Subject: New servo motor, shaft height 48

Hello,

We build inverters and motors for machine tools, packaging machines and small robots, with our own winding and assembly lines. We need a permanent-magnet AC servo motor with a resolver and two turnable connectors, 20,000 a year.

It must give 3 Nm at standstill, 1.5 Nm at 6000 rpm and 10.5 Nm at peak, and run up to 9000 rpm. Rotor inertia should stay under 4 kg cm². A holding brake is not needed.

Customers' machines fix the front: flange 96 mm square, spigot 80 j6 by 3 mm, four 7 mm holes on a 100 mm circle, and a plain shaft end 19 k6 by 40 mm with an M6 centre hole. Belts pull across the middle of that shaft end with 400 N; the bearings should last 20,000 hours at 6000 rpm.

Behind the flange there are 200 mm, with the connectors turned any way but without plugs. On the connector side nothing, plugs and cables included, may stand more than 105 mm from the shaft axis. The limit on mass is 5.5 kg.

Our inverter has a 600 V link and gives 5 A continuously, 18 A at peak and up to 600 Hz. It reads a 7 V, 10 kHz resolver and a KTY84 winding sensor, which must be safely separated from the winding. Existing cables end in M23 plugs, six-pole for power and twelve-pole for signals. Fitters must be able to turn each outlet by hand through at least 240 degrees.

The motor works in 40 °C air with oil mist and splashes: IP64, insulation class F.

Factory cost should stay below 170 euros. Our works and regular suppliers cover machining, grinding, presswork, sheet metal, forging, extrusion, all the usual casting methods, plastics and rubber moulding, and catalogue parts.

Please send us a design that we can tool up for.

Regards,
Product management, drives

## Design

**Design decisions**

**1. What the inverter and the belt settle first**
- 600 Hz at 9000 rpm allows 600 / 150 = 4 pole pairs. I take all eight poles, which keeps the flux in the yoke low.
- A 600 V link gives at most 600 / √2 = 424 V between lines. At 9000 rpm that allows 47 V per 1000 rpm.
- 3 Nm from 5 A needs at least 0.6 Nm/A.
- The bearings' centres lie 12.5 and 109.5 mm behind the flange face. The belt pulls 20 mm in front of it, so the front bearing carries 400 × 129.5 / 97 = 534 N.

**2. A 52 mm bore, held between inertia and length**
- The rotor is 50.4 mm over its magnets, which are 58.8 mm long in all. At 3 Nm the air gap carries 3 / (2 × 1.17e-4 m³) = 12.8 kPa of shear, moderate for a motor without a fan.
- At equal shear, a 42 mm bore needs 91.5 mm of magnet. The motor then reaches 210 mm behind the flange, over the 200 allowed.
- A 62 mm bore saves 18 mm, but inertia grows with the diameter squared, from about 3.2 to 4.6 kg cm². That is over the limit.

**3. The bare stack is the housing**
- A stack shrunk into an aluminium tube needs another piece, a machined bore and a shrink fit on every motor. Cost decides against it. The sheets are the outer wall, clamped between two shields.
- The section is a 96 mm square with 18 mm corner notches, so a driver reaches the mounting screws. Eight lobes remain. Four M5 × 100 tie screws use every second lobe; the resolver housing's screws use the others.
- At 2.5 kN each and a friction of 0.1, the ties hold 10,000 × 0.1 × 0.046 m = 46 Nm against the 10.5 Nm peak.
- Four round sheets at each end form an 84.94 mm spigot that centres the shields.
- The stack is made up to its length within half a sheet (0.25 mm), because that length sets the bearing preload.

**4. Twelve tooth coils instead of a distributed winding**
- A distributed winding has end turns of about 25 mm. These coils stand 9.6 mm out of the iron. The difference at both ends, 31 mm, would break the length limit.
- Each tooth takes 32 turns of 0.7 mm wire, 128 turns a phase. I estimate 46 V per 1000 rpm cold and 0.7 Nm/A hot.
- Sheets are 0.5 mm M400-50A, from strip that already carries bonding varnish.
- A moulded ring guides all 24 wire ends into nine stamped links, one star bridge and three lead terminals. They are soldered in one plane and potted. Its 53.4 mm bore lets the 51 mm rotor pass.

**5. Magnets in three staggered rows**
- Eight poles and twelve slots cog every 15 degrees. Three rows turned by 5 degrees each cancel the main part.
- At 9000 rpm a 6.5 g magnet at 23.5 mm radius pulls with 0.0065 × 942² × 0.0235 = 136 N. Eight of them put 8 × 136 / 2π = 173 N into a band section of 0.3 × 19.6 mm, or 29 MPa. Glass and epoxy carry several hundred, even hot. An air gap of 0.5 mm remains.

**6. Bearings and shaft**
- A 6204 is in front. With 129 N of preload its equivalent load is 0.56 × 534 + 2.1 × 129 = 570 N. With a 12.8 kN rating it lasts (12,800 / 570)³ = 11,300 million turns, or 31,000 h. A 6004, rated at about 9.9 kN, would reach only some 15,000 h.
- The 6202 at the rear locates the shaft, so the resolver beside it stays aligned. The front bearing slides against a wave spring, which takes up heat growth and tolerances.
- Non-contact seals are enough at the rear, inside the motor. In front, light-contact seals close the shaft side without full-contact friction.
- The C45 shaft sees 400 × 32.5 = 13 Nm at the front bearing, 17 MPa on 20 mm. Tripled for notches, that is 51 against a fatigue strength of about 250. The standard end and the bearings set its diameters, not strength.

**7. A resolver that can be set to zero**
- A frameless resolver sits behind the rear bearing. A locking nut clamps its rotor and three claws clamp its stator, so both halves can be turned to electrical zero.
- A claw's M3 screw at 1 Nm pulls about 1.67 kN. With arms of 4.6 and 2.8 mm the toe gets 630 N, and the claw sees 630 × 4.6 / 4.4 mm³ = 660 MPa. It therefore needs hard 301 spring steel, which yields at about 965.
- A snapped-on guard keeps the leads off the turning nut and carries two inner sockets. The housing comes off without cutting a wire.

**8. Angled connectors that pass each other**
- An M23 plug is about 60 mm long. Standing straight out it would reach 108 mm from the axis even without a socket. Bought angled housings lay it along the face.
- The swivels stand 33.5 mm apart along the motor and 23.5 mm across. With its barrel 12 degrees short of straight forward, the signal connector passes 30 mm from the power swivel's axis. In one line they would collide.

**9. Closing and earthing a motor made of slices**
- Sealant closes both stack faces, an O-ring the housing's pilot and a flat gasket the cover. These rubbers are FKM, for the heat.
- Varnish insulates the sheets, so a 5 × 65 mm spring pin earths the 115 square ones to the rear shield.
- The winding sensor has its own sleeve inside a second one, right up to the resolver room.

**How it is made**
- Shields, housing and cover: die cast A380. At 20,000 a year, cored holes and thin walls pay for the dies. Outsides have 1 degree of draft and turned faces 0.5 mm of stock. Only fits, joint faces, connector pads, threads and some of the holes are cut.
- Stator, spigot and rotor sheets: progressive dies, bonded by their varnish. One rotor sheet serves all three packs.
- Links and star bridge: stamped copper, tinned. Resolver claws: stamped from hard 301 strip.
- End insulators and connection ring: moulded PPS-GF40. Lead guard: moulded PA6-GF30, parted without slides.
- Slot liners: cut from PPSU profile. Wedges, gasket and labels: steel-rule dies.
- Shaft: turned, knurled under the core, ground on the other seats. Balance rings: turned aluminium.
- Bought: magnets, wire, bearings, springs, resolver, sensor, connector kits, inner plugs, seals and screws.

**How it goes together**
1. Bond the stack, pin it, line it, fit both end insulators and wind it. Add wedges and connection ring, solder, fit the sensor, pot and bake.
2. Pin the rotor packs and press them onto the shaft between the balance rings. Glue the magnets, band, magnetise and balance. Press on the front bearing.
3. Fit earth lug, grommet, O-ring, rear bearing and its bore ring to the rear shield. Press it onto the shaft and fit the shaft ring.
4. Set wave spring and stator on the front shield. Lower the rotor, held by the rear shield and by a rod in the M6 centre hole against the magnets' pull. Tighten the ties.
5. Fit the resolver, lock the rotor with direct current, set zero and clamp.
6. Add guard, sockets and housing. Screw down the open connector elbows, lay in the leads and slide on the hoods. Mate the inner plugs and close the cover.

For service, the cover, inner plugs, housing and lead guard come off in that order and lay the resolver bare.

**Check against the brief**
- 3 Nm at standstill: 4.4 A × 0.7 = 3.1 Nm by estimate; heating to be tested.
- 1.5 Nm at 6000 rpm in 40 °C air, class F: to be tested. I expect about 130 °C in the winding, against 155.
- 10.5 Nm peak: about 15.5 A expected, under 18; to be tested.
- 9000 rpm: to be tested. The band is at 29 MPa and the frequency at 600 Hz, but 414 V against 424 leaves voltage for a light load only. If a cold motor exceeds that, its teeth need fewer turns.
- Inertia: met, under 4: core 1.7, magnets 0.9 and the rest 0.6 make about 3.2 kg cm².
- Flange and shaft end: met, drawn 96 mm square, spigot 80.00 (j6) by 3, four 7 mm holes on 100, shaft 19.01 (k6) by 40 with M6.
- 400 N for 20,000 h: met for fatigue. With the stack 0.25 mm short, preload rises to 147 N and the front bearing lasts 26,000 h. The rear one, at 0.56 × 134 + 1.9 × 147 = 354 N and rated 7.65 kN, lasts 28,000 h. Grease life in the heat is to be worked out with the bearing maker and tested.
- Length: met, under 200: 136.5 + 41 = about 178 mm at the corner of the signal barrel as it turns past the rear; the body ends at 162.
- Height from the axis: met, under 105: 48 + 29.5 + 14 = about 92 mm with plugs. Cables leave at 77.5 mm and must be laid along the face.
- Mass: met, 4.9 kg against 5.5.
- Resolver, KTY84 and M23 plugs: fitted as asked; the pin assignment is to be checked against your cables. Safe separation: double sleeve fitted, voltage to be tested.
- Outlets: met, 270 degrees each against 240. Near the ends of its travel each outlet can meet the other, which must then be turned aside.
- IP64 and oil mist: to be tested, and only with both plugs mated. The front bearing's own seal is the only barrier at the shaft. If it leaks, a shaft seal must be added.
- Cost: not costed, so 170 euros isn't shown; quotes are needed before tooling. The bare stack, cored castings, single rotor sheet and stamped links serve it.

One open risk, and trade-offs:
- Open: the earthing pin's hole has only about 3.4 mm of casting around it, since the lobe has no more room. A crack could leave the stack without earth, and proof that this wall holds is still missed: pressing and heat-cycle trials on the first castings from the die must give it before series production. The model doesn't include these trials. Every finished motor has its resistance measured from the power connector's earth contact to the stack, and is rejected above 0.1 ohm.
- A replaced resolver must be set to zero again.
- Without current the shaft turns freely. An axis whose load can drop, such as a robot's arm, therefore needs a brake or counterweight in the machine, and the instructions, still to be written, must demand it.

design.py (build123d, millimetres) builds the pieces and their assembly, and ends with product, the parts list, where each made piece names the folder of its shop programs. Its other words: bodies: what moves as one, the first standing still; joins: how the copies of a body hold; joints: a tree, each at 0 in the pose drawn; after: joints that move first; holds_by: the pair that keeps a setting, or hand, or load; flexible: thin and springy; stops: copies that meet at the end of a range; cables: drawn only; order: each copy with the way it comes from, and how far; show: about six seconds of the product at work; stands: false if it is held, hung or bolted down; mounted: what a wall, door or bench holds; yearly: how many are made in a year; spec: the ratings, loads, sizes and flows of such a product; drives: what moves each axis; tools: tool points with their payload. Part 1 of 3:

FILE: design.py
"""Permanent-magnet AC servo motor, shaft height 48: 3 Nm, 6000 rpm, resolver, two swivel connectors.

Castings and shaft are drawn in the motor's own frame: Z runs from the flange face to the rear,
and +Y is the connector face. The motor lies on its side, with that face toward -y.
"""

from math import atan2, cos, degrees, radians, sin, sqrt, tan

from build123d import *


# ---------------------------------------------------------------- outline and stations
FRAME = 96
HALF = FRAME / 2
LOBE = 30                       # half the width of a side, between the corner notches
LOBE_R, NOTCH_R = 2.5, 5.5      # the notch clears the head of an M6 mounting screw
FLANGE_T, FLANGE_PARTING = 10, 7.5
STACK_Z0, STACK_Z1 = 29.5, 87
SHIELD_Z1 = 118
HOUSING_Z1 = 151.2
COVER_Z0, LENGTH = 152, 162

# IEC 60072 flange F100 and DIN 748 shaft end
FLANGE_D, SPIGOT_D, SPIGOT_H = 120, 80, 3
MOUNT_PCD, MOUNT_D = 100, 7
MOUNT_SEAT_D, MOUNT_SEAT_Z = 15, 8  # sunk screw seats behind the flange
END_D, END_L = 19.01, 40        # 19 k6
CENTRE_THREAD, CENTRE_DEPTH, CENTRE_RIM, REAR_CENTRE_RIM = 6, 16, 9, 4  # DIN 332 centre holes

# ---------------------------------------------------------------- die casting
DRAFT, CORE_DRAFT, STOCK, LEAD_IN = 1, 2, 0.5, 0.5
ROOM_R, BAY_R, PAD_WALL_R = 42, 44, 41  # a round room with a bay behind each side
FRONT_BAY, REAR_BAY, HOUSING_BAY = (-16, 26.5), (-14, 21), (-26, 17)  # across the side, between the screws
BOND_BAY = (REAR_BAY[0], 18)    # this bay of the rear shield ends short, to leave a thick wall round the bonding pin
ALL_SIDES = (0, 90, 180, 270)
WEB = 4
RIB_T = 3
FAR = 70                        # a cutter's reach, past the corners

# ---------------------------------------------------------------- screws: each set stands in every second lobe
PITCH = {3: 0.5, 4: 0.7, 5: 0.8, 6: 1}
CLEARANCE = {3: 3.4, 4: 4.5, 5: 5.5}
CAP_HEAD = {3: (5.5, 2.5), 4: (7, 3), 5: (8.5, 4)}  # ISO 4762: head and key


def pinwheel(x, y):
    """A place in the top side, and the same place in the other three."""
    return [(x, y), (-y, x), (-x, -y), (y, -x)]


TIES, TIE_SEAT, TIE_L = pinwheel(22.5, 42.5), 109.5, 100
TIE_TAP_Z, TIE_TAP = 19.5, 11.5  # the thread begins under a cored lead
LUGS, LUG_SEAT, LUG_L, LUG_TAP = pinwheel(-26, 43), 140, 30, 9.5
BOND_AT = (24, -42)             # the bonding pin stands amid its lobe
PAD_CORE = (-26, 40)            # under the power connector the lobe's core keeps clear of the pad's thread
LOBE_CORES = pinwheel(42.5, 25.5)[::2] + [PAD_CORE, BOND_AT]  # blind cores that thin the lobes of the housing screws
COVER_CORES, COVER_CORE_D = pinwheel(-24, 39.5) + pinwheel(-27.5, 29), 4.5
POCKET_IN, POCKET_FLOOR = 5.5, 37  # a head's pocket: beside the screw, and from the axis
COVER_SCREWS, COVER_SEAT, COVER_L, COVER_TAP = pinwheel(-5, 42.4), 157.5, 14, 9  # sunk in the rear face

# ---------------------------------------------------------------- stator: 12 tooth coils
SHEET = 0.5                     # with its varnish; each stack is made up to its length within half a sheet
STATOR_SHEETS = round((STACK_Z1 - STACK_Z0) / SHEET)
SPIGOT_SHEETS, REGISTER_D, REGISTER_DEPTH = 4, 85, 2.3
SPIGOT_SHEET_D = REGISTER_D - 0.06
KEY_W, KEY_R, KEY_CORNER, KEYWAY_DEPTH, KEY_PLAY = 5.7, 45.2, 0.5, 4, 0.5  # the nose that clocks each shield
BOND_D, BOND_L = 5, 65
BOND_DEPTH = STACK_Z0 + BOND_L + 1 - STACK_Z1
IRON_Z0, IRON_Z1 = STACK_Z0 - SPIGOT_SHEETS * SHEET, STACK_Z1 + SPIGOT_SHEETS * SHEET
IRON_L = IRON_Z1 - IRON_Z0
SLOTS, BORE_D, TOOTH_W = 12, 52, 7
SLOT_ANGLE = 360 / SLOTS
SLOT_MOUTH, SLOT_R0, SLOT_R1, SLOT_CORNER = 3, 27.9, 38.4, 1
LINER_T, WEDGE_T, WEDGE_W, WEDGE_CORNER = 0.5, 1, 6.3, 1
CUFF = 2.5                      # the liner stands out past the iron at both ends
LINER_L = IRON_L + 2 * CUFF
WIRE_D, WIRE_PITCH, LAYERS, LAYER_TURNS = 0.7, 0.8, 4, 8  # 128 turns a phase: 46 V per 1000 rpm cold, 0.7 Nm/A hot
COIL_R0, COIL_T = 29.9, (LAYERS - 1) * WIRE_PITCH + WIRE_D
TAIL_L, TAIL_STEP = 10, 3        # the wire's ends stand out past the rear coil heads, into the connection ring
TAIL_OUT, TAIL_BENDS = 6.5, (4.1, 6.3)  # its finish is bent outward over the coil head
START, FINISH = 0, 1
TAIL_Z = IRON_Z1 + CUFF + TAIL_L
CAP_R = TOOTH_W / 2 + LINER_T
FENCE_H, FENCE_R0, FENCE_T, TIP_FENCE_R = 9, 38.9, 1.4, 28.3
CAP_HOLLOW = (8, 4.2, 4.2)

# ---------------------------------------------------------------- connection ring and sensor
TRAY_Z, TRAY_R0, TRAY_R1 = 100, 26.7, 39.9  # its floor's top, its bore and its outside
TRAY_FLOOR, TRAY_WALL, TRAY_RIM, TRAY_PILOT, TRAY_HOLE = 1, 1.2, 3, 1.5, 1.1
LINK_T, LINK_W, LINK_MID_R, EYE_D, EYE_HOLE, POCKET_PLAY = 0.7, 1.2, 33.4, 2.4, 0.9, 0.1
FIRST_COILS, STAR_COILS = (1, 2, 3), (4, 5, 6)  # U, V, W; every third coil belongs to one phase
LINKED_COILS = [k for k in range(SLOTS) if k not in STAR_COILS]
TERMINAL_HEADINGS, TERMINAL_NECK, TERMINAL_L, TERMINAL_H, TERMINAL_D = (135, 135, 90), 2.5, 8.5, 4.2, 2.8
SENSOR_TOOTH, SENSOR_R, SENSOR_Z, SENSOR_D, SENSOR_L = 4, 32.6, 83.5, 2, 10
SENSOR_SLEEVE_D, SENSOR_BEND, SENSOR_SLEEVE_Z1 = 3, (104, 112), 122  # a second insulation, up to the resolver's room

# ---------------------------------------------------------------- rotor: 8 poles in 3 staggered rows
POLES, ROWS, ROW_L, STAGGER = 8, 3, 20, 5
ROW_SHEETS = round(ROW_L / SHEET)
ROW_TURN = 360 / POLES + STAGGER  # each pack is turned on by a pole and the stagger, to its own pair of index holes
INDEX_R, INDEX_D, INDEX_L = 17.5, 3, 40
CORE_Z0 = 28
CORE_Z1 = CORE_Z0 + ROWS * ROW_L
CORE_FLAT, CORE_BORE, PRESS = 22, 25, 0.04
MAGNET_W, MAGNET_R, BAND_T = 16, 25.2, 0.3
MAGNET_PLAY = 0.2               # at each end, to the noses of the next pack
MAGNET_L = ROW_L - 2 * MAGNET_PLAY
NOSE_R, NOSE_W, NOSE_CORNER = 24.6, 1.8, 0.5
RING_D, RING_T, RING_CHAMFER = 48, 4, 0.4
COLLAR_D, SHANK_D = 28, 20

# ---------------------------------------------------------------- bearings and resolver
FRONT_BEARING, FRONT_BEARING_Z = (20, 47, 14), 5.5   # 6204-2RS, slides in its seat
REAR_BEARING, REAR_BEARING_Z = (15, 35, 11), 104     # 6202-2RZ, locates the shaft
FRONT_BEARING_Z1, REAR_BEARING_Z1 = FRONT_BEARING_Z + FRONT_BEARING[2], REAR_BEARING_Z + REAR_BEARING[2]
SEAT_FIT = 0.01                 # k5 on the shaft, H6 in the shields
WAVE_GAP, WAVES, WAVE_R, WAVE_W, WAVE_T = 2, 4, 21.3, 3.8, 0.46
FRONT_HUB_R, FRONT_HUB_Z, FRONT_LIP_D = 27.5, 1.5, 35  # set back from a driven hub that lies on the shaft's shoulder
RECESS_R, RECESS_Z = 36, 6.5
REAR_HUB_R, REAR_HUB_Z, REAR_LIP_D = 22, 101, 30
SHAFT_GROOVE, BORE_GROOVE = (14.3, 1.1), (37, 1.6)   # DIN 471 15 x 1 and DIN 472 35 x 1.5
RESOLVER_D, RESOLVER_L, RESOLVER_Z, RESOLVER_BORE = 36.8, 16, 121, 12  # size 15
RESOLVER_RIM, RESOLVER_GAP_D, RESOLVER_GROOVE = 5, 21, (2, 2.5)  # the groove's depth and width
RESOLVER_Z1 = RESOLVER_Z + RESOLVER_L
BOSS_Z = RESOLVER_Z + RESOLVER_RIM
CLAMP_R, CLAMP_T, CLAMP_W, CLAMP_ANGLES, CLAMP_L = 23, 2, 10, (90, 210, 330), 8
NUT_THREAD, NUT_PITCH, NUT_H, SHAFT_Z1 = 10, 0.75, 8.4, 147
RELIEF_Z, RELIEF_W, RELIEF_D = RESOLVER_Z1 - 2, 1.5, 8.8
CLAMP_TOE_R, CLAMP_HEEL, CLAMP_CORNER = RESOLVER_D / 2 - RESOLVER_GROOVE[0] + 0.1, 4.8, 1.2
CLAMP_GAP, LEDGE_R = 0.6, 25.8  # each claw spans from a ledge to the resolver's rim
CLAMP_TAP = CLAMP_L - CLAMP_T - CLAMP_GAP + 1
GUARD_T, GUARD_R, GUARD_BORE, GUARD_H = 2, 19.9, 11.5, 11.5  # a cap over the turning nut, which carries the inner sockets
GUARD_ARMS, GUARD_ARM, GUARD_BARB = (30, 150, 270), (1.3, 6), 0.5  # between the claws; thickness and width
GUARD_ARM_R = RESOLVER_D / 2 + 0.2  # inside, at the root
SOCKET_R, SOCKET_DEPTH, SOCKET_Z, SOCKET_PITCH, PRONG_W, PRONG_BARB = 27.5, 7, (-2, 8), 2, 1.6, 0.35
PLUG_NOSE, PLUG_GRIP = 5, 4
RESOLVER_SOCKET, SENSOR_SOCKET = (GUARD_ARMS[0], 3), (GUARD_ARMS[1], 1)  # direction, and pairs of contacts
PILOT_D, PILOT_H = 76, 5
PILOT_SEAL, PILOT_SEAL_Z, PILOT_GROOVE_D = (73, 1.5), 2.3, 73.6
HOUSING_ROOM_R, HOUSING_RING, COVER_BOSS_R = 41, 6, 5
COVER_T, COVER_LIP, LIP_R = 3, 3, 37
GASKET_T, GASKET_BORE = 1, 74.4
EARTH_AT, EARTH_Z, EARTH_L, EARTH_HEADING = (29.5, 2), 112, 8, 95
EARTH_LUG_T, EARTH_LUG_L, LOCK_WASHER_T = 0.8, 12, 0.5
LEAD_SLEEVE, LEAD_SLEEVE_Z = (6, 12), 0  # bore and length: it bundles the leads through a swivel
GROMMET_AT, GROMMET_D = (-24.7, 14.3), 7

# ---------------------------------------------------------------- M23 connectors
POWER_AT, SIGNAL_AT = (-10.5, 103), (13, 136.5)  # across and along the connector face
POWER_TURN, SIGNAL_TURN = 0, 15                # from upright toward the rear
SWIVEL, STOP_AT = 270, 57
BASE_W, BASE_HOLES, BASE_SEAT, BASE_H, BASE_SCREW_L = 28, 22.6, 3.5, 9.5, 8
PAD_HALF, PAD_HOLE, PAD_DEPTH = 15, 21, 20
PAD_TAP = BASE_SCREW_L - BASE_SEAT + 0.8
NECK_R, TAIL_R, BASE_FLOOR, SLEEVE_Z0, SLEEVE_Z1 = 11.9, 9.8, 2, 3.5, 6  # the swivel
BASE_SEAL, SWIVEL_SEAL, BARREL_SEAL = (22, 1.5), (21.4, 1.5), (20, 1.5)
SWIVEL_SEAL_Z, LUG_ANGLE = 7.7, 30
ELBOW_R, ELBOW_BORE, BARREL_H, HOOD_H, HOOD_R, HOOD_FLAT = 12, 17, 29.5, 43, 12.9, 10.5
HOOD_BACK, HOOD_L, SEAL_X, MOUTH_X = 13, 22, 25.3, 39.5
SCOOP_X, SCOOP_Y, SCOOP_R = 9.5, 12.6, 2.7
WINDOW_X, WINDOW_L, WINDOW_W = 17.5, 2.8, 4.6
MITRE, BACK_X, ROOF_Z = 28.5, -10, 42          # hood and elbow meet on x + z = MITRE, and on a back plate under the hood's roof
ELBOW_WAY, ELBOW_WAY_Z, ELBOW_WALL_X = 13, 15, -5  # the bore narrows toward the joint
TONGUE_W, TONGUE_T, TONGUE_ROOT, TONGUE_BARB = 4.2, 1, (4, 1.8), 0.65  # the latch that shows in the window
CHIN_X, CHIN_Z, CHIN_W, PEG_Z, PEG_W = (12.2, 18.5), 13.4, 9, (14.6, 16.4), 6  # a peg that guides the hood
HOOD_SEAL_R, HOOD_SEAL_DEPTH, HOOD_SEAL_SQUEEZE = (9.2, 10.2), 0.8, 0.2
BAND_R, BAND_Z, BAND_WAVES = TAIL_R - 0.5, (0.4, 1.6), 12  # the swivel's earth contact
THREAD_D, THREAD_ROOT = 23, 21.8               # M23 x 1
POWER_THREAD, SIGNAL_THREAD = (27, 8), (30, 9)  # start and turns
THROAT_D, THROAT_X0, THROAT_X1 = 17, 16.5, 27.5
POWER_MOUTH, SIGNAL_MOUTH = 20.8, 19.6
CODING_W, CODING_R = 2.4, 10.5                 # the M23 signal plug's coding nose runs in this groove
INSERT_FLOOR, INSERT_BODY, BARB = 1.5, 2.5, 0.7
INSERT_R, SKIRT_T, SKIRT_L, ARM_W = THROAT_D / 2 - 0.12, 0.85, THROAT_X1 - THROAT_X0 + 0.3, 4
SKIRT_END = -SKIRT_L - 1.8
CHAMBER_D, CHAMBER_WALL, WELL_D, WELL_DEPTH = 3.7, 0.85, 3.8, 2.5  # 8 mm of creepage from each power contact, on both sides
CARRIER_R, CARRIER_Z, WING_R, WING_ANGLE, WING_X = THROAT_D / 2 - 0.15, (-16, SKIRT_END - 0.1), 7, 38, -6.5
POWER_PIN, SIGNAL_PIN = (2, 2.4, 3.4, 1.5, 1.5, 13), (1, 1.5, 2.4, 0.9, 4, 11)  # tip, shank, collar and crimp bore across; shank and tip end
EARTH_LEAD = 1                                 # the earth pin makes first and breaks last
PIN_COLLAR, PIN_BARREL = 1, 3.5
COLLAR_Z = -INSERT_BODY - PIN_COLLAR
POWER_PIN_R, SIGNAL_PIN_R, SHROUD_KEYS = 5.7, (6, 2.3), (-108, -42, 108)
EARTH_SPRING_AT, EARTH_SPRING_W, EARTH_SPRING_T, EARTH_SPRING_PRESS = 135, 1.8, 0.4, 0.25
POWER_SLOTS = (EARTH_SPRING_AT, -135, 0, 45)   # the ways by which the leads are laid into the carrier
POWER_CLOCK, SIGNAL_CLOCK = 72, 90  # how each insert is turned in its barrel
LEAD_D, SIGNAL_D = 1.8, 0.9                    # leads of 0.75 and 0.14 mm2

# ---------------------------------------------------------------- labels
LABEL_T = 0.2
RATING_LABEL, BARCODE_LABEL = (48, 36, 2), (24, 25, 2)  # length, width, corner
WARNING_R, WARNING_CORNER, CAUTION_D = 17, 1.2, 20


def polar(r, angle):
    return r * cos(radians(angle)), r * sin(radians(angle))


POWER_PINS = [(0, 0)] + [polar(POWER_PIN_R, angle) for angle in (-90, 0, 90)]  # earth, V, W, U
BRAKE_HOLES = [polar(POWER_PIN_R, angle) for angle in (-150, 150)]  # blind without a brake
SIGNAL_PINS = [polar(SIGNAL_PIN_R[0], 40 * k) for k in range(9)] + [polar(SIGNAL_PIN_R[1], 120 * k - 60) for k in range(3)]
INDEX_HOLES = [polar(INDEX_R, side - row * ROW_TURN) for row in range(ROWS) for side in (0, 180)]
MOUNTS = [polar(MOUNT_PCD / 2, side + 45) for side in ALL_SIDES]
CLAMPS = [polar(CLAMP_R, angle) for angle in CLAMP_ANGLES]
PAD_SCREWS = [(a * BASE_HOLES / 2, b * BASE_HOLES / 2) for a in (-1, 1) for b in (-1, 1)]


# ================================================================ sketches and cutters
def section(*points, r=0):
    """Half a section through the Z axis, from (radius, z) points."""
    with BuildSketch(Plane.XZ) as s:
        Polygon(*points, align=None)
        if r:
            fillet(s.vertices(), r)
    return s.sketch


def body_outline(z=0, inset=0):
    """The square with a notch in each corner."""
    with BuildSketch(Plane.XY.offset(z)) as s:
        Rectangle(FRAME - 2 * inset, 2 * (LOBE - inset))
        Rectangle(2 * (LOBE - inset), FRAME - 2 * inset)
        fillet([v for v in s.vertices() if max(abs(v.X), abs(v.Y)) <= LOBE], NOTCH_R + inset)
        fillet([v for v in s.vertices() if max(abs(v.X), abs(v.Y)) > HALF - 1], LOBE_R - inset)
    return s.sketch.face()


def flange_outline(z):
    with BuildSketch(Plane.XY.offset(z)) as s:
        Rectangle(FRAME, FRAME)
        Circle(FLANGE_D / 2, mode=Mode.INTERSECT)
        fillet(s.vertices(), 4)
    return s.sketch.face()


def room_outline(z, r, bay, pad_bay=None, bosses=(), pin_bay=None):
    """A round room with a bay behind each side; behind a connector's pad the wall stays thick."""
    with BuildSketch(Plane.XY.offset(z)) as s:
        Circle(r + 0.01)
        for side in ALL_SIDES:
            a, b = {90: pad_bay, 270: pin_bay}.get(side) or bay
            with Locations(Rot(0, 0, side) * Pos(BAY_R / 2, (a + b) / 2)):
                Rectangle(BAY_R, b - a)
        if pad_bay:
            split(bisect_by=Plane.XZ.offset(-PAD_WALL_R), keep=Keep.TOP)
        for at in bosses:
            with Locations(at):
                Circle(COVER_BOSS_R, mode=Mode.SUBTRACT)
        fillet([v for v in s.vertices() if v.Y], 2.2)
    return s.sketch.face()


def core(mouth, depth, r=0.8, taper=CORE_DRAFT):
    """Die steel that enters along the normal of its mouth, with draft and a rounded end."""
    with BuildPart() as p:
        extrude(mouth, depth, taper=taper)
        fillet(p.faces().sort_by(Axis(mouth.center(), mouth.normal_at()))[-1].edges(), r)
    return p.part


def head_pockets(places, seat, end):
    """Open pockets for screw heads, cut into the lobes from the rear."""
    with BuildPart() as p:
        for x, y in places:
            u, v = (abs(x) - POCKET_IN, POCKET_FLOOR) if abs(y) > abs(x) else (POCKET_FLOOR, abs(y) - POCKET_IN)
            grow = (end - seat) * tan(radians(CORE_DRAFT))
            with BuildSketch(Plane.XY.offset(end), mode=Mode.PRIVATE) as mouth:
                with Locations(((u + 8) * x / abs(x), (v + 8) * y / abs(y))):
                    RectangleRounded(16 + 2 * grow, 16 + 2 * grow, 4.5)
            extrude(-mouth.sketch.face(), end - seat, taper=CORE_DRAFT)
    return p.part


def core_pin(d, depth, draft=1.5):
    """A tapered pin from z = 0 down."""
    with BuildPart() as p:
        revolve(section((0, 0), (d / 2, 0), (d / 2 - depth * tan(radians(draft)), -depth), (0, -depth)))
        fillet(p.edges().filter_by(GeomType.CIRCLE).sort_by(Axis.Z)[0], 0.5)
    return p.part


def tap_drill_depth(d, depth):
    return depth + 1.5 * PITCH[d] + 0.1


def tapped_hole(d, depth, point=140):
    """A blind thread from z = 0 down, with the tap drill's run-on and point."""
    r, drilled = (d - PITCH[d]) / 2, tap_drill_depth(d, depth)
    with BuildPart() as p:
        revolve(section((0, 0), (d / 2, 0), (d / 2, -depth), (r, -depth), (r, -drilled), (0, -drilled - r * tan(radians(90 - point / 2)))))
    return p.part


def keyway():
    """A cast seat for the stack's nose, from z = 0 down."""
    with BuildSketch() as s:
        with Locations((0, -KEY_R - KEY_PLAY)):
            RectangleRounded(KEY_W + KEY_PLAY, 5, KEY_CORNER + 0.3, align=(Align.CENTER, Align.MIN))
    return core(-s.sketch.face(), KEYWAY_DEPTH, r=0.5)


def from_rear(places, z):
    return [Pos(x, y, z) for x, y in places]


def from_front(places, z):
    return [Pos(x, y, z) * Rot(180, 0, 0) for x, y in places]


def pad_plane(at):
    """On a connector's pad: x across the motor, z out of the face."""
    return Plane((at[0], HALF, at[1]), x_dir=(1, 0, 0), z_dir=(0, 1, 0))


def pad_cutter(at, z0, z1):
    """What the mill takes from a pad: its stock, the lead hole and four M3 threads."""
    with BuildPart() as p:
        with Locations((0, HALF, (z0 + z1) / 2)):
            Box(FRAME, 2, z1 - z0 + 2, align=(Align.CENTER, Align.MIN, Align.CENTER))
        with BuildSketch(pad_plane(at)):
            Circle(PAD_HOLE / 2)
        extrude(amount=-PAD_DEPTH)
        with Locations(*[pad_plane(at).location * Pos(x, y) for x, y in PAD_SCREWS]):
            add(tapped_hole(3, PAD_TAP, point=180))
    return p.part


# ================================================================ castings
def front_shield_casting():
    top, web, floor, slope = STACK_Z0 + STOCK, RECESS_Z + WEB, WEB, tan(radians(3))
    hub_z, seat_r, seat_z = FRONT_BEARING_Z1 + STOCK, FRONT_BEARING[1] / 2 - STOCK, FRONT_BEARING_Z - WAVE_GAP + STOCK
    nose, lip_r = -SPIGOT_H - STOCK, FRONT_LIP_D / 2 - STOCK
    with BuildPart() as p:
        # flange plate, parted near its rounded back edge
        extrude(flange_outline(FLANGE_PARTING), FLANGE_T - FLANGE_PARTING, taper=DRAFT)
        fillet(p.faces().sort_by(Axis.Z)[-1].edges(), 1.5)
        with Locations(*from_rear(MOUNTS, FLANGE_T)):
            add(core_pin(MOUNT_SEAT_D, FLANGE_T - MOUNT_SEAT_Z, 10), mode=Mode.SUBTRACT)
        extrude(-flange_outline(FLANGE_PARTING), FLANGE_PARTING + STOCK, taper=DRAFT)
        extrude(body_outline(FLANGE_PARTING), top - FLANGE_PARTING, taper=DRAFT)
        # room for the coil ends; the web follows the recess, and four ribs stiffen the bearing hub
        add(core(-room_outline(top, ROOM_R, FRONT_BAY), top - floor, taper=1.5), mode=Mode.SUBTRACT)
        with Locations((0, 0, top)):
            add(keyway(), mode=Mode.SUBTRACT)
        revolve(section((0, floor - 1), (RECESS_R + 3.4, floor - 1), (RECESS_R + 2.9, web - 2), (RECESS_R + 1, web), (FRONT_HUB_R + 1.3, web),
                        (FRONT_HUB_R + 0.3, web + 1), (FRONT_HUB_R - 0.2, hub_z), (0, hub_z)))
        with BuildSketch(Plane.XY.offset(floor - 1)):
            with PolarLocations((FRONT_HUB_R + ROOM_R) / 2, 4, 45):
                Rectangle(ROOM_R - FRONT_HUB_R + 3, RIB_T + 1)
        extrude(amount=web + 5.3 - floor, taper=3)
        # spigot, and the recess round the hub
        revolve(section((RECESS_R - 3, 0), (SPIGOT_D / 2 + 1.4, 0), (SPIGOT_D / 2 + 1.4, -STOCK),
                        (SPIGOT_D / 2 + 0.7, -STOCK - 0.7), (SPIGOT_D / 2 + STOCK, nose), (RECESS_R - 3, nose)))
        revolve(section((FRONT_HUB_R - 12 * slope, RECESS_Z - 12), (RECESS_R + 12 * slope, RECESS_Z - 12),
                        (RECESS_R, RECESS_Z), (FRONT_HUB_R, RECESS_Z), r=1.5), mode=Mode.SUBTRACT)
        revolve(section((0, nose), (RECESS_R - 2, nose), (RECESS_R - 2, FRONT_HUB_Z - STOCK), (0, FRONT_HUB_Z - STOCK)), mode=Mode.SUBTRACT)
        # cored bearing seat, stepped leads for the tie screws, and mounting holes
        add(core_pin(2 * seat_r, hub_z - seat_z, CORE_DRAFT).moved(Pos(0, 0, hub_z)), mode=Mode.SUBTRACT)
        revolve(section((0, nose), (lip_r, nose), (lip_r - 0.4, seat_z), (0, seat_z)), mode=Mode.SUBTRACT)
        for z, size, end in ((top, 6.3, TIE_TAP_Z), (TIE_TAP_Z, 4, floor)):
            with Locations(*from_rear(TIES, z)):
                add(core_pin(size, z - end), mode=Mode.SUBTRACT)
        with Locations(*from_rear(MOUNTS, MOUNT_SEAT_Z)):
            add(core_pin(MOUNT_D - 0.5, FLANGE_T), mode=Mode.SUBTRACT)
    return p.part


def make_front_shield():
    spigot, seat, lip, register = SPIGOT_D / 2, (FRONT_BEARING[1] + SEAT_FIT) / 2, FRONT_LIP_D / 2, REGISTER_D / 2
    seat_z, c = FRONT_BEARING_Z - WAVE_GAP, LEAD_IN
    with BuildPart() as p:
        add(front_shield_casting())
        # flange face and spigot
        revolve(section((FAR, 0), (spigot, 0), (spigot, c - SPIGOT_H), (spigot - c, -SPIGOT_H), (0, -SPIGOT_H), (0, -9), (FAR, -9)), mode=Mode.SUBTRACT)
        # hub, bearing seat, register and stack face
        revolve(section((0, -9), (FRONT_HUB_R + 2, -9), (FRONT_HUB_R + 2, FRONT_HUB_Z), (lip, FRONT_HUB_Z), (lip, seat_z), (seat, seat_z),
                        (seat, FRONT_BEARING_Z1 - c), (seat + c, FRONT_BEARING_Z1), (FRONT_HUB_R + 2, FRONT_BEARING_Z1),
                        (FRONT_HUB_R + 2, STACK_Z0 - REGISTER_DEPTH), (register, STACK_Z0 - REGISTER_DEPTH), (register, STACK_Z0 - 0.3),
                        (register + 0.3, STACK_Z0), (FAR, STACK_Z0), (FAR, STACK_Z0 + 2), (0, STACK_Z0 + 2)), mode=Mode.SUBTRACT)
        with BuildSketch():
            with Locations(*MOUNTS):
                Circle(MOUNT_D / 2)
        extrude(amount=FLANGE_T, mode=Mode.SUBTRACT)
        with Locations(*from_rear(TIES, TIE_TAP_Z)):
            add(tapped_hole(5, TIE_TAP), mode=Mode.SUBTRACT)
    return p.part


def pad_outline(z, x0, x1):
    """A connector pad with its stock, seen along the motor."""
    with BuildSketch(Plane.XY.offset(z)) as s:
        with Locations(((x0 + x1) / 2, HALF + 0.9)):
            Rectangle(x1 - x0, 4, align=(Align.CENTER, Align.MAX))
    return s.sketch.face()


def rear_shield_room(z):
    return room_outline(z, ROOM_R, REAR_BAY, pad_bay=(0, REAR_BAY[1]), pin_bay=BOND_BAY)


def rear_shield_casting():
    front, back, floor = STACK_Z1 - STOCK, SHIELD_Z1 + STOCK, SHIELD_Z1 - WEB
    pilot, pilot_z, boss_z, hub = PILOT_D / 2, SHIELD_Z1 + PILOT_H + STOCK, BOSS_Z + STOCK, REAR_HUB_R
    seat_r, lip_r, bore_r = REAR_BEARING[1] / 2 - STOCK, REAR_LIP_D / 2 - STOCK, RESOLVER_D / 2 - STOCK
    with BuildPart() as room:
        # for coil ends and leads, less the backs of the screw pockets, the bearing hub, its ribs and the earth boss
        add(core(rear_shield_room(front), floor - front))
        with Locations(*from_rear(TIES, floor + 1)):
            add(core_pin(16, floor + 4 - TIE_SEAT, 3), mode=Mode.SUBTRACT)
        with Locations((*EARTH_AT, floor + 1)):
            add(core_pin(9, floor + 1 - EARTH_Z, 3), mode=Mode.SUBTRACT)
        revolve(section((0, floor), (hub + 1.3, floor), (hub + 0.3, floor - 1), (hub - 0.3, REAR_HUB_Z), (0, REAR_HUB_Z)), mode=Mode.SUBTRACT)
        with BuildSketch(Plane.XY.offset(floor + 1), mode=Mode.PRIVATE) as ribs:
            with PolarLocations((hub + ROOM_R) / 2, 4, 45):
                Rectangle(ROOM_R - hub + 3, RIB_T + 0.4)
        extrude([-f for f in ribs.sketch.faces()], 5, taper=3, mode=Mode.SUBTRACT)
    with BuildPart() as p:
        extrude(body_outline(front), back - front, taper=DRAFT)
        extrude(pad_outline(front, POWER_AT[0] - PAD_HALF, POWER_AT[0] + PAD_HALF), back - front, taper=DRAFT)
        add(head_pockets(TIES, TIE_SEAT, back), mode=Mode.SUBTRACT)
        add(room.part, mode=Mode.SUBTRACT)
        with Locations(Pos(0, 0, front) * Rot(0, 180, 0)):
            add(keyway(), mode=Mode.SUBTRACT)
        # pilot for the resolver housing, and the resolver's boss with three lugs
        revolve(section((0, back), (pilot + 1.4, back), (pilot + 0.7, back + 0.7), (pilot + STOCK, pilot_z), (0, pilot_z)))
        revolve(section((hub + 0.3, SHIELD_Z1), (pilot - 4, SHIELD_Z1), (pilot - 3.4, boss_z + 2), (hub - 0.3, boss_z + 2), r=1), mode=Mode.SUBTRACT)
        with BuildSketch(Plane.XY.offset(SHIELD_Z1 - 1)) as boss:
            Circle(hub + 0.6)
            with Locations(*CLAMPS):
                Circle(4.5)
            fillet([v for v in boss.vertices() if abs(v.Y) > 1], 2)
        extrude(amount=boss_z - SHIELD_Z1 + 1, taper=CORE_DRAFT)
        # cored hub, and leads for the screws
        revolve(section((0, REAR_HUB_Z), (lip_r, REAR_HUB_Z), (lip_r - 0.2, REAR_BEARING_Z + STOCK), (0, REAR_BEARING_Z + STOCK)), mode=Mode.SUBTRACT)
        with Locations((0, 0, boss_z)):
            add(core_pin(2 * seat_r + 0.2, boss_z - REAR_BEARING_Z - STOCK, CORE_DRAFT), mode=Mode.SUBTRACT)
            add(core_pin(2 * bore_r, RESOLVER_RIM, 3), mode=Mode.SUBTRACT)
        for places, size, depth in ((TIES, 5, 20), (LOBE_CORES, 4.2, 17)):
            with Locations(*from_front(places, front)):
                add(core_pin(size, depth), mode=Mode.SUBTRACT)
        with Locations(*from_rear(LUGS, back)):
            add(core_pin(2.9, 9), mode=Mode.SUBTRACT)
    return p.part


def make_rear_shield():
    register, seat, lip, bore = REGISTER_D / 2, (REAR_BEARING[1] + SEAT_FIT) / 2, REAR_LIP_D / 2, RESOLVER_D / 2 + 0.01
    pilot, pilot_z, groove, c = PILOT_D / 2 - 0.02, SHIELD_Z1 + PILOT_H, BORE_GROOVE[0] / 2, LEAD_IN
    seal_z, sunk = SHIELD_Z1 + PILOT_SEAL_Z, BOSS_Z - CLAMP_GAP
    with BuildPart() as p:
        add(rear_shield_casting())
        # stack face and register
        revolve(section((0, STACK_Z1 - 2), (FAR, STACK_Z1 - 2), (FAR, STACK_Z1), (register + 0.3, STACK_Z1), (register, STACK_Z1 + 0.3),
                        (register, STACK_Z1 + REGISTER_DEPTH), (0, STACK_Z1 + REGISTER_DEPTH)), mode=Mode.SUBTRACT)
        # bearing seat with its ring groove, resolver seat, the claws' ledge, pilot with its O-ring groove, and rear face
        revolve(section((0, REAR_HUB_Z - 1), (lip, REAR_HUB_Z - 1), (lip, REAR_BEARING_Z), (seat, REAR_BEARING_Z), (seat, REAR_BEARING_Z1),
                        (groove, REAR_BEARING_Z1), (groove, REAR_BEARING_Z1 + BORE_GROOVE[1]), (seat, REAR_BEARING_Z1 + BORE_GROOVE[1]),
                        (seat, RESOLVER_Z - 0.3), (seat + 0.3, RESOLVER_Z), (bore, RESOLVER_Z), (bore, sunk - 0.3), (bore + 0.3, sunk),
                        (LEDGE_R, sunk), (LEDGE_R, BOSS_Z), (CLAMP_R + 7, BOSS_Z), (CLAMP_R + 7, pilot_z), (pilot - c, pilot_z), (pilot, pilot_z - c), (pilot, seal_z + 1),
                        (PILOT_GROOVE_D / 2, seal_z + 1), (PILOT_GROOVE_D / 2, seal_z - 1), (pilot, seal_z - 1), (pilot, SHIELD_Z1),
                        (FAR, SHIELD_Z1), (FAR, BOSS_Z + 2), (0, BOSS_Z + 2)), mode=Mode.SUBTRACT)
        add(pad_cutter(POWER_AT, STACK_Z1, SHIELD_Z1), mode=Mode.SUBTRACT)
        with BuildSketch(Plane.XY.offset(STACK_Z1)):
            with Locations(*TIES):
                Circle(CLEARANCE[5] / 2)
            with Locations(GROMMET_AT):
                Circle(GROMMET_D / 2)
            with Locations(EARTH_AT):
                Circle(2)  # M4, through
        extrude(amount=SHIELD_Z1 - STACK_Z1, mode=Mode.SUBTRACT)
        with Locations(*from_rear(LUGS, SHIELD_Z1)):
            add(tapped_hole(4, LUG_TAP), mode=Mode.SUBTRACT)
        with Locations(*from_rear(CLAMPS, sunk)):
            add(tapped_hole(3, CLAMP_TAP, point=180), mode=Mode.SUBTRACT)
        with Locations(*from_front([BOND_AT], STACK_Z1)):
            Hole(BOND_D / 2, BOND_DEPTH)
    return p.part


def resolver_housing_casting():
    front, back, floor, ring_z, bore = SHIELD_Z1 - STOCK, HOUSING_Z1 + STOCK, SHIELD_Z1 + WEB, SHIELD_Z1 + HOUSING_RING, PILOT_D / 2 - STOCK
    with BuildPart() as p:
        extrude(body_outline(front), back - front, taper=DRAFT)
        extrude(pad_outline(front, SIGNAL_AT[0] - PAD_HALF, LOBE), back - front, taper=DRAFT)
        add(head_pockets(LUGS, LUG_SEAT, back), mode=Mode.SUBTRACT)
        # room for the resolver and its leads, behind a ring that takes the pilot
        add(core(-room_outline(back, HOUSING_ROOM_R, HOUSING_BAY, HOUSING_BAY, COVER_SCREWS), back - floor), mode=Mode.SUBTRACT)
        revolve(section((0, floor - 1), (bore + 4, floor - 1), (bore + 3.2, ring_z), (0, ring_z)))
        revolve(section((0, front), (bore, front), (bore - 0.3, ring_z), (0, ring_z)), mode=Mode.SUBTRACT)
        # cored leads for the screws, and cored bosses
        for places, size, depth in ((LUGS, 4.1, 19), (COVER_SCREWS, 4.5, 18)):
            with Locations(*from_front(places, front)):
                add(core_pin(size, depth), mode=Mode.SUBTRACT)
        with Locations(*from_rear(COVER_SCREWS, back)):
            add(core_pin(2.9, 9), mode=Mode.SUBTRACT)
    return p.part


def make_resolver_housing():
    bore, floor = PILOT_D / 2, SHIELD_Z1 + HOUSING_RING + 1
    with BuildPart() as p:
        add(resolver_housing_casting())
        # both faces, and the bore with a lead-in for the O-ring
        revolve(section((0, SHIELD_Z1 - 2), (FAR, SHIELD_Z1 - 2), (FAR, SHIELD_Z1), (bore + 0.4, SHIELD_Z1), (bore, SHIELD_Z1 + 1), (bore, floor), (0, floor)), mode=Mode.SUBTRACT)
        split(bisect_by=Plane.XY.offset(HOUSING_Z1), keep=Keep.BOTTOM)
        add(pad_cutter(SIGNAL_AT, SHIELD_Z1, HOUSING_Z1), mode=Mode.SUBTRACT)
        with BuildSketch(Plane.XY.offset(SHIELD_Z1)):
            with Locations(*LUGS):
                Circle(CLEARANCE[4] / 2)
        extrude(amount=LUG_SEAT - SHIELD_Z1, mode=Mode.SUBTRACT)
        with Locations(*from_rear(COVER_SCREWS, HOUSING_Z1)):
            add(tapped_hole(4, COVER_TAP), mode=Mode.SUBTRACT)
    return p.part


def end_cover_casting():
    front, floor, tip = COVER_Z0 - STOCK, LENGTH - COVER_T, HOUSING_Z1 - COVER_LIP
    with BuildPart() as p:
        extrude(body_outline(front), LENGTH - front, taper=DRAFT)
        fillet(p.faces().sort_by(Axis.Z)[-1].edges(), 1)
        # a lip that centres between the housing's bosses, a tray inside it, and pockets that stay inside the gasket
        revolve(section((0, tip), (LIP_R - 0.4, tip), (LIP_R + 0.3, tip + 1), (LIP_R + STOCK, front), (0, front)))
        with Locations(*from_front([(0, 0)], tip)):
            add(core_pin(2 * LIP_R - 4, floor - tip, 3), mode=Mode.SUBTRACT)
        with BuildSketch(Plane.XY.offset(front), mode=Mode.PRIVATE) as pockets:
            with Locations((-HOUSING_BAY[1], 0)):
                Rectangle(HOUSING_BAY[1] - HOUSING_BAY[0], BAY_R, align=Align.MIN)
            Circle(LIP_R + 1, mode=Mode.SUBTRACT)
            with Locations(COVER_SCREWS[0]):
                Rectangle(2 * COVER_BOSS_R + 1, 20, mode=Mode.SUBTRACT)
            fillet(pockets.vertices(), 2)
        for mouth in pockets.sketch.faces():
            with PolarLocations(0, 4):
                add(core(mouth, floor - front), mode=Mode.SUBTRACT)
        with Locations(*from_rear(COVER_SCREWS, LENGTH)):
            add(core_pin(7.9, LENGTH - COVER_SEAT, 3), mode=Mode.SUBTRACT)
            add(core_pin(5.2, LENGTH - front + 1), mode=Mode.SUBTRACT)
        with Locations(*from_rear(COVER_CORES, LENGTH)):
            add(core_pin(COVER_CORE_D, LENGTH - COVER_Z0 - COVER_T), mode=Mode.SUBTRACT)
    return p.part


def make_end_cover():
    with BuildPart() as p:
        add(end_cover_casting())
        # gasket face and the lip's fit
        revolve(section((LIP_R, COVER_Z0 - 5), (FAR, COVER_Z0 - 5), (FAR, COVER_Z0), (LIP_R, COVER_Z0)), mode=Mode.SUBTRACT)
    return p.part


def gasket_corners():
    """(x, y, radius): the body's outline, cut back at the pockets of the housing screws."""
    side, lobe, u, v = HALF - 0.2, LOBE - 0.2, POCKET_FLOOR - 0.5, LUGS[3][1] - POCKET_IN - 0.5
    quarter = [(side, v, 1), (u, v, 4.5), (u, lobe, 1), (lobe, lobe, NOTCH_R), (lobe, side, LOBE_R)]
    return [(*pinwheel(x, y)[k], r) for k in range(4) for x, y, r in quarter]


def make_cover_gasket():
    with BuildPart() as p:
        with BuildSketch() as s:
            Polygon(*[(x, y) for x, y, _ in gasket_corners()], align=None)
            for x, y, r in gasket_corners():
                fillet(s.vertices().sort_by_distance((x, y))[0], r)
            Circle(GASKET_BORE / 2, mode=Mode.SUBTRACT)
            with Locations(*COVER_SCREWS):
                Circle(CLEARANCE[4] / 2, mode=Mode.SUBTRACT)
        extrude(amount=GASKET_T)
    return p.part


# ================================================================ stator
def slot_half_width(r, inset=0):
    """Half a slot's width at r along its middle, between parallel teeth."""
    half = radians(SLOT_ANGLE / 2)
    return r * tan(half) - (TOOTH_W / 2 + inset) / cos(half)


def bore_and_slots():
    w0, w1 = slot_half_width(SLOT_R0), slot_half_width(SLOT_R1)
    with BuildSketch() as slot:
        Polygon((SLOT_R0, -w0), (SLOT_R1, -w1), (SLOT_R1, w1), (SLOT_R0, w0), align=None)
        fillet(slot.vertices().group_by(Axis.X)[-1], SLOT_CORNER)
        with Locations((BORE_D / 2, 0)):
            Rectangle(5, SLOT_MOUTH)
    with BuildSketch() as s:
        Circle(BORE_D / 2)
        with PolarLocations(0, SLOTS):
            add(slot.sketch)
    return s.sketch


def make_stator_lamination():
    with BuildPart() as p:
        extrude(body_outline(), SHEET)
        extrude(bore_and_slots(), SHEET, mode=Mode.SUBTRACT)
        with Locations(*from_rear(TIES, SHEET)):
            Hole(CLEARANCE[5] / 2)
        with Locations((*BOND_AT, SHEET)):
            Hole(BOND_D / 2)
    return p.part


def make_spigot_lamination():
    """The round end sheets, on which the shields centre."""
    with BuildPart() as p:
        with BuildSketch():
            Circle(SPIGOT_SHEET_D / 2)
            with Locations((0, -KEY_R)):
                RectangleRounded(KEY_W, 6, KEY_CORNER, align=(Align.CENTER, Align.MIN))
        extrude(amount=SHEET)
        extrude(bore_and_slots(), SHEET, mode=Mode.SUBTRACT)
    return p.part


def liner_section():
    """A skin that lies on the slot's floor and flanks, and behind the tooth tips."""
    with BuildSketch() as s:
        for inset, mode in ((0, Mode.ADD), (LINER_T, Mode.SUBTRACT)):
            with BuildSketch(mode=mode) as outline:
                r0, r1 = SLOT_R0 + inset, SLOT_R1 - inset
                w0, w1 = slot_half_width(r0, inset), slot_half_width(r1, inset)
                Polygon((r0, -w0), (r1, -w1), (r1, w1), (r0, w0), align=None)
                fillet(outline.vertices().group_by(Axis.X)[-1], SLOT_CORNER - inset)
                fillet(outline.vertices().group_by(Axis.X)[0], 0.8 - inset)
        with Locations((SLOT_R0, 0)):
            Rectangle(2, SLOT_MOUTH, mode=Mode.SUBTRACT)
    return s.sketch.face()


def make_slot_liner():
    with BuildPart() as p:
        extrude(liner_section(), LINER_L, dir=(0, 0, 1))
    return p.part


def make_slot_wedge():
    with BuildPart() as p:
        with BuildSketch():
            RectangleRounded(LINER_L, WEDGE_W, WEDGE_CORNER)
        extrude(amount=WEDGE_T)
    return p.part


def cap_hollow():
    with BuildSketch() as s:
        with Locations(((TIP_FENCE_R + FENCE_T + FENCE_R0) / 2, 0)):
            RectangleRounded(*CAP_HOLLOW[:2], 1.6)
    return s.sketch.face()


def make_end_insulator():
    """Hollow caps that lengthen the teeth between the liners' cuffs, with an inner and an outer fence."""
    lean, outer = FENCE_H * tan(radians(DRAFT)), FENCE_R0 + FENCE_T
    with BuildPart() as cap:
        with BuildSketch(Plane.YZ.offset(TIP_FENCE_R + FENCE_T / 2)):
            Trapezoid(TOOTH_W, CUFF + CAP_R, 90 - DRAFT, align=(Align.CENTER, Align.MIN))
        extrude(amount=FENCE_R0 - TIP_FENCE_R)
        fillet(cap.edges().filter_by(Axis.X).group_by(Axis.Z)[-1], TOOTH_W / 2 - 0.15)
        add(core(cap_hollow(), CAP_HOLLOW[2], r=1.2), mode=Mode.SUBTRACT)
        with BuildSketch():
            with Locations((TIP_FENCE_R, 0)):
                Rectangle(FENCE_T, TOOTH_W, align=(Align.MIN, Align.CENTER))
        extrude(amount=FENCE_H, taper=DRAFT)
    with BuildPart() as p:
        revolve(section((FENCE_R0, 0), (outer, 0), (outer - lean, FENCE_H), (FENCE_R0 + lean, FENCE_H)))
        with PolarLocations(0, SLOTS, SLOT_ANGLE / 2):
            add(cap.part)
    return p.part


def coil_passes():
    """(y, z) of each pass along the tooth, in layers that run out and in again."""
    passes = []
    for layer in range(LAYERS):
        steps = range(2 * LAYER_TURNS)[::(-1) ** layer]
        passes += [((-1) ** k * (CAP_R + WIRE_D / 2 + layer * WIRE_PITCH), (WIRE_D + step * WIRE_PITCH) / 2) for k, step in enumerate(steps)]
    return passes


def coil_tails():
    """(y, z) of the wire's start and of its finish."""
    first, *_, last = coil_passes()
    return (first[0], first[1] - WIRE_PITCH), (last[0], TAIL_OUT)


def tail_at(k, end):
    """Where an end of coil k stands in the motor."""
    across, out = coil_tails()[end]
    return Vector(COIL_R0 + out, across).rotate(Axis.Z, (k + 0.5) * SLOT_ANGLE)


def make_coil():
    """One wire, 32 times round a tooth: X along the stack, Z outward. Its start steps aside, past the later layers."""
    passes, (start, finish), rear = coil_passes(), coil_tails(), -LINER_L / 2
    with BuildPart() as p:
        with BuildLine():
            lead = Line((rear - TAIL_L, *start), (rear - TAIL_STEP, *start))
            step = TangentArc(lead @ 1, (rear - TAIL_STEP / 2, start[0], start[1] + WIRE_PITCH / 2), tangent=lead % 1)
            TangentArc(step @ 1, (rear, *passes[0]), tangent=step % 1)
            for k, at in enumerate(passes):
                x = (-1) ** k * LINER_L / 2
                Line((-x, *at), (x, *at))
                if k + 1 < len(passes):
                    TangentArc((x, *at), (x, *passes[k + 1]), tangent=(x, 0, 0))
            FilletPolyline((rear, *passes[-1]), (rear - TAIL_BENDS[0], *passes[-1]), (rear - TAIL_BENDS[1], *finish), (rear - TAIL_L, *finish), radius=1.2)
        with BuildSketch(Plane.YZ.offset(rear - TAIL_L)):
            with Locations(start):
                Circle(WIRE_D / 2)
        sweep()
    return p.part


def strap_outline(arc, eyes, grow=0):
    """A flat conductor along an arc through three points, with an eye on each wire's end."""
    with BuildSketch() as s:
        SlotArc(Edge.make_three_point_arc(*arc), LINK_W + 2 * grow)
        with Locations(*eyes):
            Circle(EYE_D / 2 + grow)
        necks = [v for v in s.vertices() if any(e.radius > EYE_D for e in s.edges() if any(v == w for w in e.vertices()))]
        fillet(necks, 0.6 - grow)
    return s.sketch


def link_eyes():
    """A link runs inward from the finish of coil 0 to the start of the third coil before it."""
    return [tail_at(0, FINISH), tail_at(-3, START)]


def link_outline(grow=0):
    finish, start = link_eyes()
    middle = (finish.normalized() + start.normalized()).normalized() * LINK_MID_R
    return strap_outline((finish, middle, start), (finish, start), grow)


def star_eyes():
    return [tail_at(k, FINISH) for k in STAR_COILS]


def star_outline(grow=0):
    return strap_outline(star_eyes(), star_eyes(), grow)


def make_strap(outline, eyes):
    with BuildPart() as p:
        with BuildSketch():
            add(outline)
            with Locations(*eyes):
                Circle(EYE_HOLE / 2, mode=Mode.SUBTRACT)
        extrude(amount=LINK_T)
    return p.part


def make_coil_link():
    return make_strap(link_outline(), link_eyes())


def make_star_bridge():
    return make_strap(star_outline(), star_eyes())


def terminal_places():
    return [Pos(tail_at(k, START)) * Rot(0, 0, heading) for k, heading in zip(FIRST_COILS, TERMINAL_HEADINGS)]


def terminal_foot(grow=0):
    with BuildSketch() as s:
        Circle(EYE_D / 2 + grow)
        Rectangle(TERMINAL_NECK + grow, LINK_W + 2 * grow, align=(Align.MIN, Align.CENTER))
    return s.sketch


def make_lead_terminal():
    """A solder eye, cranked up to an insulated crimp barrel."""
    with BuildPart() as p:
        extrude(terminal_foot(), LINK_T)
        Hole(EYE_HOLE / 2)
        with Locations((TERMINAL_NECK, 0, 0)):
            Box(LINK_T, LINK_W, TERMINAL_H, align=(Align.MAX, Align.CENTER, Align.MIN))
        with BuildSketch(Plane.YZ.offset(TERMINAL_L)):
            with Locations((0, TERMINAL_H)):
                Circle(TERMINAL_D / 2)
        extrude(amount=TERMINAL_NECK - 2 * LINK_T - TERMINAL_L)
    return p.part


def tray_pockets():
    """A pocket for each link, for the star bridge and for each terminal."""
    with BuildSketch() as s:
        with Locations(*[Rot(0, 0, k * SLOT_ANGLE) for k in LINKED_COILS]):
            add(link_outline(POCKET_PLAY))
        add(star_outline(POCKET_PLAY))
        with Locations(*terminal_places()):
            add(terminal_foot(POCKET_PLAY))
    return s.sketch


def sensor_at():
    """The sensor's sleeve lies in a slot, against the side of a coil."""
    return Vector(SENSOR_R, CAP_R + COIL_T + SENSOR_SLEEVE_D / 2).rotate(Axis.Z, (SENSOR_TOOTH + 0.5) * SLOT_ANGLE)


def all_tails():
    return [tail_at(k, end) for k in range(SLOTS) for end in (START, FINISH)]

def make_connection_ring():
    """A tray on the rear insulator's fence. It guides the 24 wire ends, and its walls part the links, which lie on z = 0."""
    seat, pilot, inner, outer = IRON_Z1 + FENCE_H - TRAY_Z, FENCE_R0 + 0.05, TRAY_R0 + TRAY_WALL, TRAY_R1 - TRAY_WALL
    with BuildPart() as p:
        revolve(section((TRAY_R0, -TRAY_FLOOR), (pilot - 1.1, -TRAY_FLOOR), (pilot - 1.1, seat - TRAY_PILOT), (pilot - 0.3, seat - TRAY_PILOT),
                        (pilot, seat - TRAY_PILOT + 0.5), (pilot, seat), (TRAY_R1, seat), (TRAY_R1, TRAY_RIM), (outer, TRAY_RIM), (outer, TRAY_WALL),
                        (inner, TRAY_WALL), (inner, TRAY_RIM), (TRAY_R0, TRAY_RIM)))
        extrude(tray_pockets(), TRAY_WALL, mode=Mode.SUBTRACT)
        with Locations(*from_front([(at.X, at.Y) for at in all_tails()], -TRAY_FLOOR)):
            CounterSinkHole(TRAY_HOLE / 2, TRAY_HOLE / 2 + 0.25, TRAY_FLOOR, 60)
        with Locations(sensor_at()):
            Hole(SENSOR_SLEEVE_D / 2 + 0.05)
    return p.part


def make_potting():
    """Resin that fills the connection ring to its rims, over links and soldered joints."""
    with BuildPart() as p:
        revolve(section((TRAY_R0 + TRAY_WALL, TRAY_WALL), (TRAY_R1 - TRAY_WALL, TRAY_WALL), (TRAY_R1 - TRAY_WALL, TRAY_RIM), (TRAY_R0 + TRAY_WALL, TRAY_RIM)))
        extrude(tray_pockets().moved(Pos(0, 0, LINK_T)), TRAY_WALL - LINK_T)
        with BuildSketch():
            with Locations(*all_tails()):
                Circle(WIRE_D / 2)
        extrude(amount=TAIL_Z - TRAY_Z, mode=Mode.SUBTRACT)
        with Locations(sensor_at()):
            Hole(SENSOR_SLEEVE_D / 2)
        with Locations(*terminal_places()):
            add(make_lead_terminal(), mode=Mode.SUBTRACT)
    return p.part


def make_temperature_sensor():
    """The glass body in its own shrink sleeve."""
    with BuildPart() as p:
        Cylinder(SENSOR_D / 2, SENSOR_L, align=(Align.CENTER, Align.CENTER, Align.MIN))
    return p.part


def sensor_way():
    """Out of the slot, through the connection ring, and over to the grommet."""
    low, high = (Vector(at.X, at.Y, z) for at, z in zip((sensor_at(), Vector(GROMMET_AT)), SENSOR_BEND))
    return [Vector(low.X, low.Y, SENSOR_Z), low, (low + high) / 2, high, Vector(high.X, high.Y, SENSOR_SLEEVE_Z1)]


def make_sensor_sleeve():
    """Glass braid with an acrylic coat, shut at its tip: with the sensor's own sleeve and leads it makes a double insulation."""
    tip, low, middle, high, end = sensor_way()
    with BuildPart() as p:
        with BuildLine():
            Line(tip, low)
            bend = TangentArc(low, middle, tangent=(0, 0, 1))
            TangentArc(middle, high, tangent=bend % 1)
            Line(high, end)
        with BuildSketch(Plane(tip)):
            Circle(SENSOR_SLEEVE_D / 2)
            Circle(SENSOR_D / 2, mode=Mode.SUBTRACT)
        sweep()
        with Locations(tip):
            Cylinder(SENSOR_SLEEVE_D / 2, 1, align=(Align.CENTER, Align.CENTER, Align.MAX))
    return p.part


def make_spring_pin(d, length):
    """A slotted spring pin, as it sits in its hole."""
    with BuildPart() as p:
        revolve(section((0.3 * d, 0), (0.42 * d, 0), (d / 2, 1), (d / 2, length - 1), (0.42 * d, length), (0.3 * d, length)))
        Box(d, 0.4, length, align=(Align.MIN, Align.CENTER, Align.MIN), mode=Mode.SUBTRACT)
    return p.part


# ================================================================ rotor
def shaft_profile():
    """(radius, z) from the drive end to the resolver's thread. The seat of the core and the balance rings is knurled."""
    end, front, collar, core_r, neck = END_D / 2, (FRONT_BEARING[0] + SEAT_FIT) / 2, COLLAR_D / 2, (CORE_BORE + PRESS) / 2, SHANK_D / 2
    rear, seat, thread, c = (REAR_BEARING[0] + SEAT_FIT) / 2, RESOLVER_BORE / 2 - 0.01, NUT_THREAD / 2, LEAD_IN
    ring_z, core_z, seat_z = CORE_Z0 - RING_T, CORE_Z1 + RING_T + 1.5, RELIEF_Z
    return [(end - 1, -END_L), (end, 1 - END_L), (end, 0), (front - 0.15, 0), (front, 0.5), (front, FRONT_BEARING_Z1), (collar - 1, FRONT_BEARING_Z1),
            (collar, FRONT_BEARING_Z1 + 1), (collar, ring_z), (core_r, ring_z), (core_r, core_z - 1), (core_r - 0.4, core_z), (neck, core_z),
            (neck, REAR_BEARING_Z), (rear, REAR_BEARING_Z), (rear, RESOLVER_Z - c), (rear - 0.3, RESOLVER_Z), (seat, RESOLVER_Z),
            (seat, seat_z - c), (seat - c, seat_z), (thread, seat_z), (thread, SHAFT_Z1 - 0.7), (thread - 0.7, SHAFT_Z1)]


def make_shaft():
    with BuildPart() as p:
        revolve(section((0, -END_L), *shaft_profile(), (0, SHAFT_Z1)))
        # retaining ring's groove and thread relief
        for z, w, d in ((REAR_BEARING_Z1, SHAFT_GROOVE[1], SHAFT_GROOVE[0]), (RELIEF_Z, RELIEF_W, RELIEF_D)):
            revolve(section((d / 2, z), (10, z), (10, z + w), (d / 2, z + w)), mode=Mode.SUBTRACT)
        with Locations(*from_front([(0, 0)], -END_L)):
            add(tapped_hole(CENTRE_THREAD, CENTRE_DEPTH), mode=Mode.SUBTRACT)
        for z, rim, inward in ((-END_L, CENTRE_RIM, 1), (SHAFT_Z1, REAR_CENTRE_RIM, -1)):
            revolve(section((0, z), (rim / 2, z), (0, z + inward * rim / 2 / tan(radians(30)))), mode=Mode.SUBTRACT)
    return p.part


def make_rotor_lamination():
    """Eight flats for the magnets, with a nose between each two, and a pair of index holes for each of the three packs."""
    with BuildPart() as p:
        with BuildSketch():
            RegularPolygon(CORE_FLAT, POLES, major_radius=False, rotation=180 / POLES)
            with PolarLocations(NOSE_R, POLES, 180 / POLES):
                RectangleRounded(4, NOSE_W, NOSE_CORNER, align=(Align.MAX, Align.CENTER))
            Circle(CORE_BORE / 2, mode=Mode.SUBTRACT)
            with Locations(*INDEX_HOLES):
                Circle(INDEX_D / 2, mode=Mode.SUBTRACT)
        extrude(amount=SHEET)
    return p.part


def make_magnet():
    with BuildPart() as p:
        with BuildSketch():
            with Locations((-CORE_FLAT, 0)):
                Circle(MAGNET_R)
            Rectangle(5, MAGNET_W, align=(Align.MIN, Align.CENTER), mode=Mode.INTERSECT)
        extrude(amount=MAGNET_L)
    return p.part


def make_rotor_band():
    with BuildPart() as p:
        with BuildSketch():
            Circle(MAGNET_R + BAND_T)
            Circle(MAGNET_R, mode=Mode.SUBTRACT)
        extrude(amount=ROWS * ROW_L)
    return p.part


def make_balance_ring():
    with BuildPart() as p:
        with BuildSketch():
            Circle(RING_D / 2)
            Circle(CORE_BORE / 2, mode=Mode.SUBTRACT)
        extrude(amount=RING_T)
        chamfer(p.edges().filter_by(GeomType.CIRCLE), RING_CHAMFER)
    return p.part


# ================================================================ bearings, resolver and small hardware
def bearing_split(size):
    return size[0] / 2 + 0.16 * (size[1] - size[0])


def ball_track(size, play=0):
    with BuildPart() as p:
        with Locations((0, 0, size[2] / 2)):
            Torus((size[0] + size[1]) / 4, 0.145 * (size[1] - size[0]) + play)
    return p.part


def make_inner_ring(size):
    bore, width = size[0] / 2, size[2]
    with BuildPart() as p:
        revolve(section((bore, 0), (bearing_split(size), 0), (bearing_split(size), width), (bore, width)))
        chamfer(p.edges().filter_by(GeomType.CIRCLE).sort_by(SortBy.RADIUS)[:2], 0.6)
        add(ball_track(size, 0.04), mode=Mode.SUBTRACT)
    return p.part


def make_outer_ring(size):
    """With the track of its balls, and its seals, which lie a little below the faces."""
    inner, outer, width = bearing_split(size) + 0.2, size[1] / 2, size[2]
    land = outer - 0.14 * (size[1] - size[0])
    with BuildPart() as p:
        revolve(section((inner, 0.4), (land, 0.4), (land, 0), (outer, 0), (outer, width), (land, width), (land, width - 0.4), (inner, width - 0.4)))
        chamfer(p.edges().filter_by(GeomType.CIRCLE).sort_by(SortBy.RADIUS)[-2:], 0.6)
        add(ball_track(size))
    return p.part


def make_wave_washer():
    """It is 3.8 high when free, and is drawn 0.3 higher than its gap"""
    rise = (WAVE_GAP + 0.3 - WAVE_T) / 2
    with BuildPart() as half_wave:
        for phase in range(0, 181, 30):
            with BuildSketch(Plane.XZ.rotated((0, 0, phase / WAVES))):
                with Locations((WAVE_R, rise * cos(radians(phase)))):
                    Rectangle(WAVE_W, WAVE_T)
        loft()
        mirror(about=Plane.XZ)
    with BuildPart() as p:
        with PolarLocations(0, WAVES):
            add(half_wave.part)
    return p.part
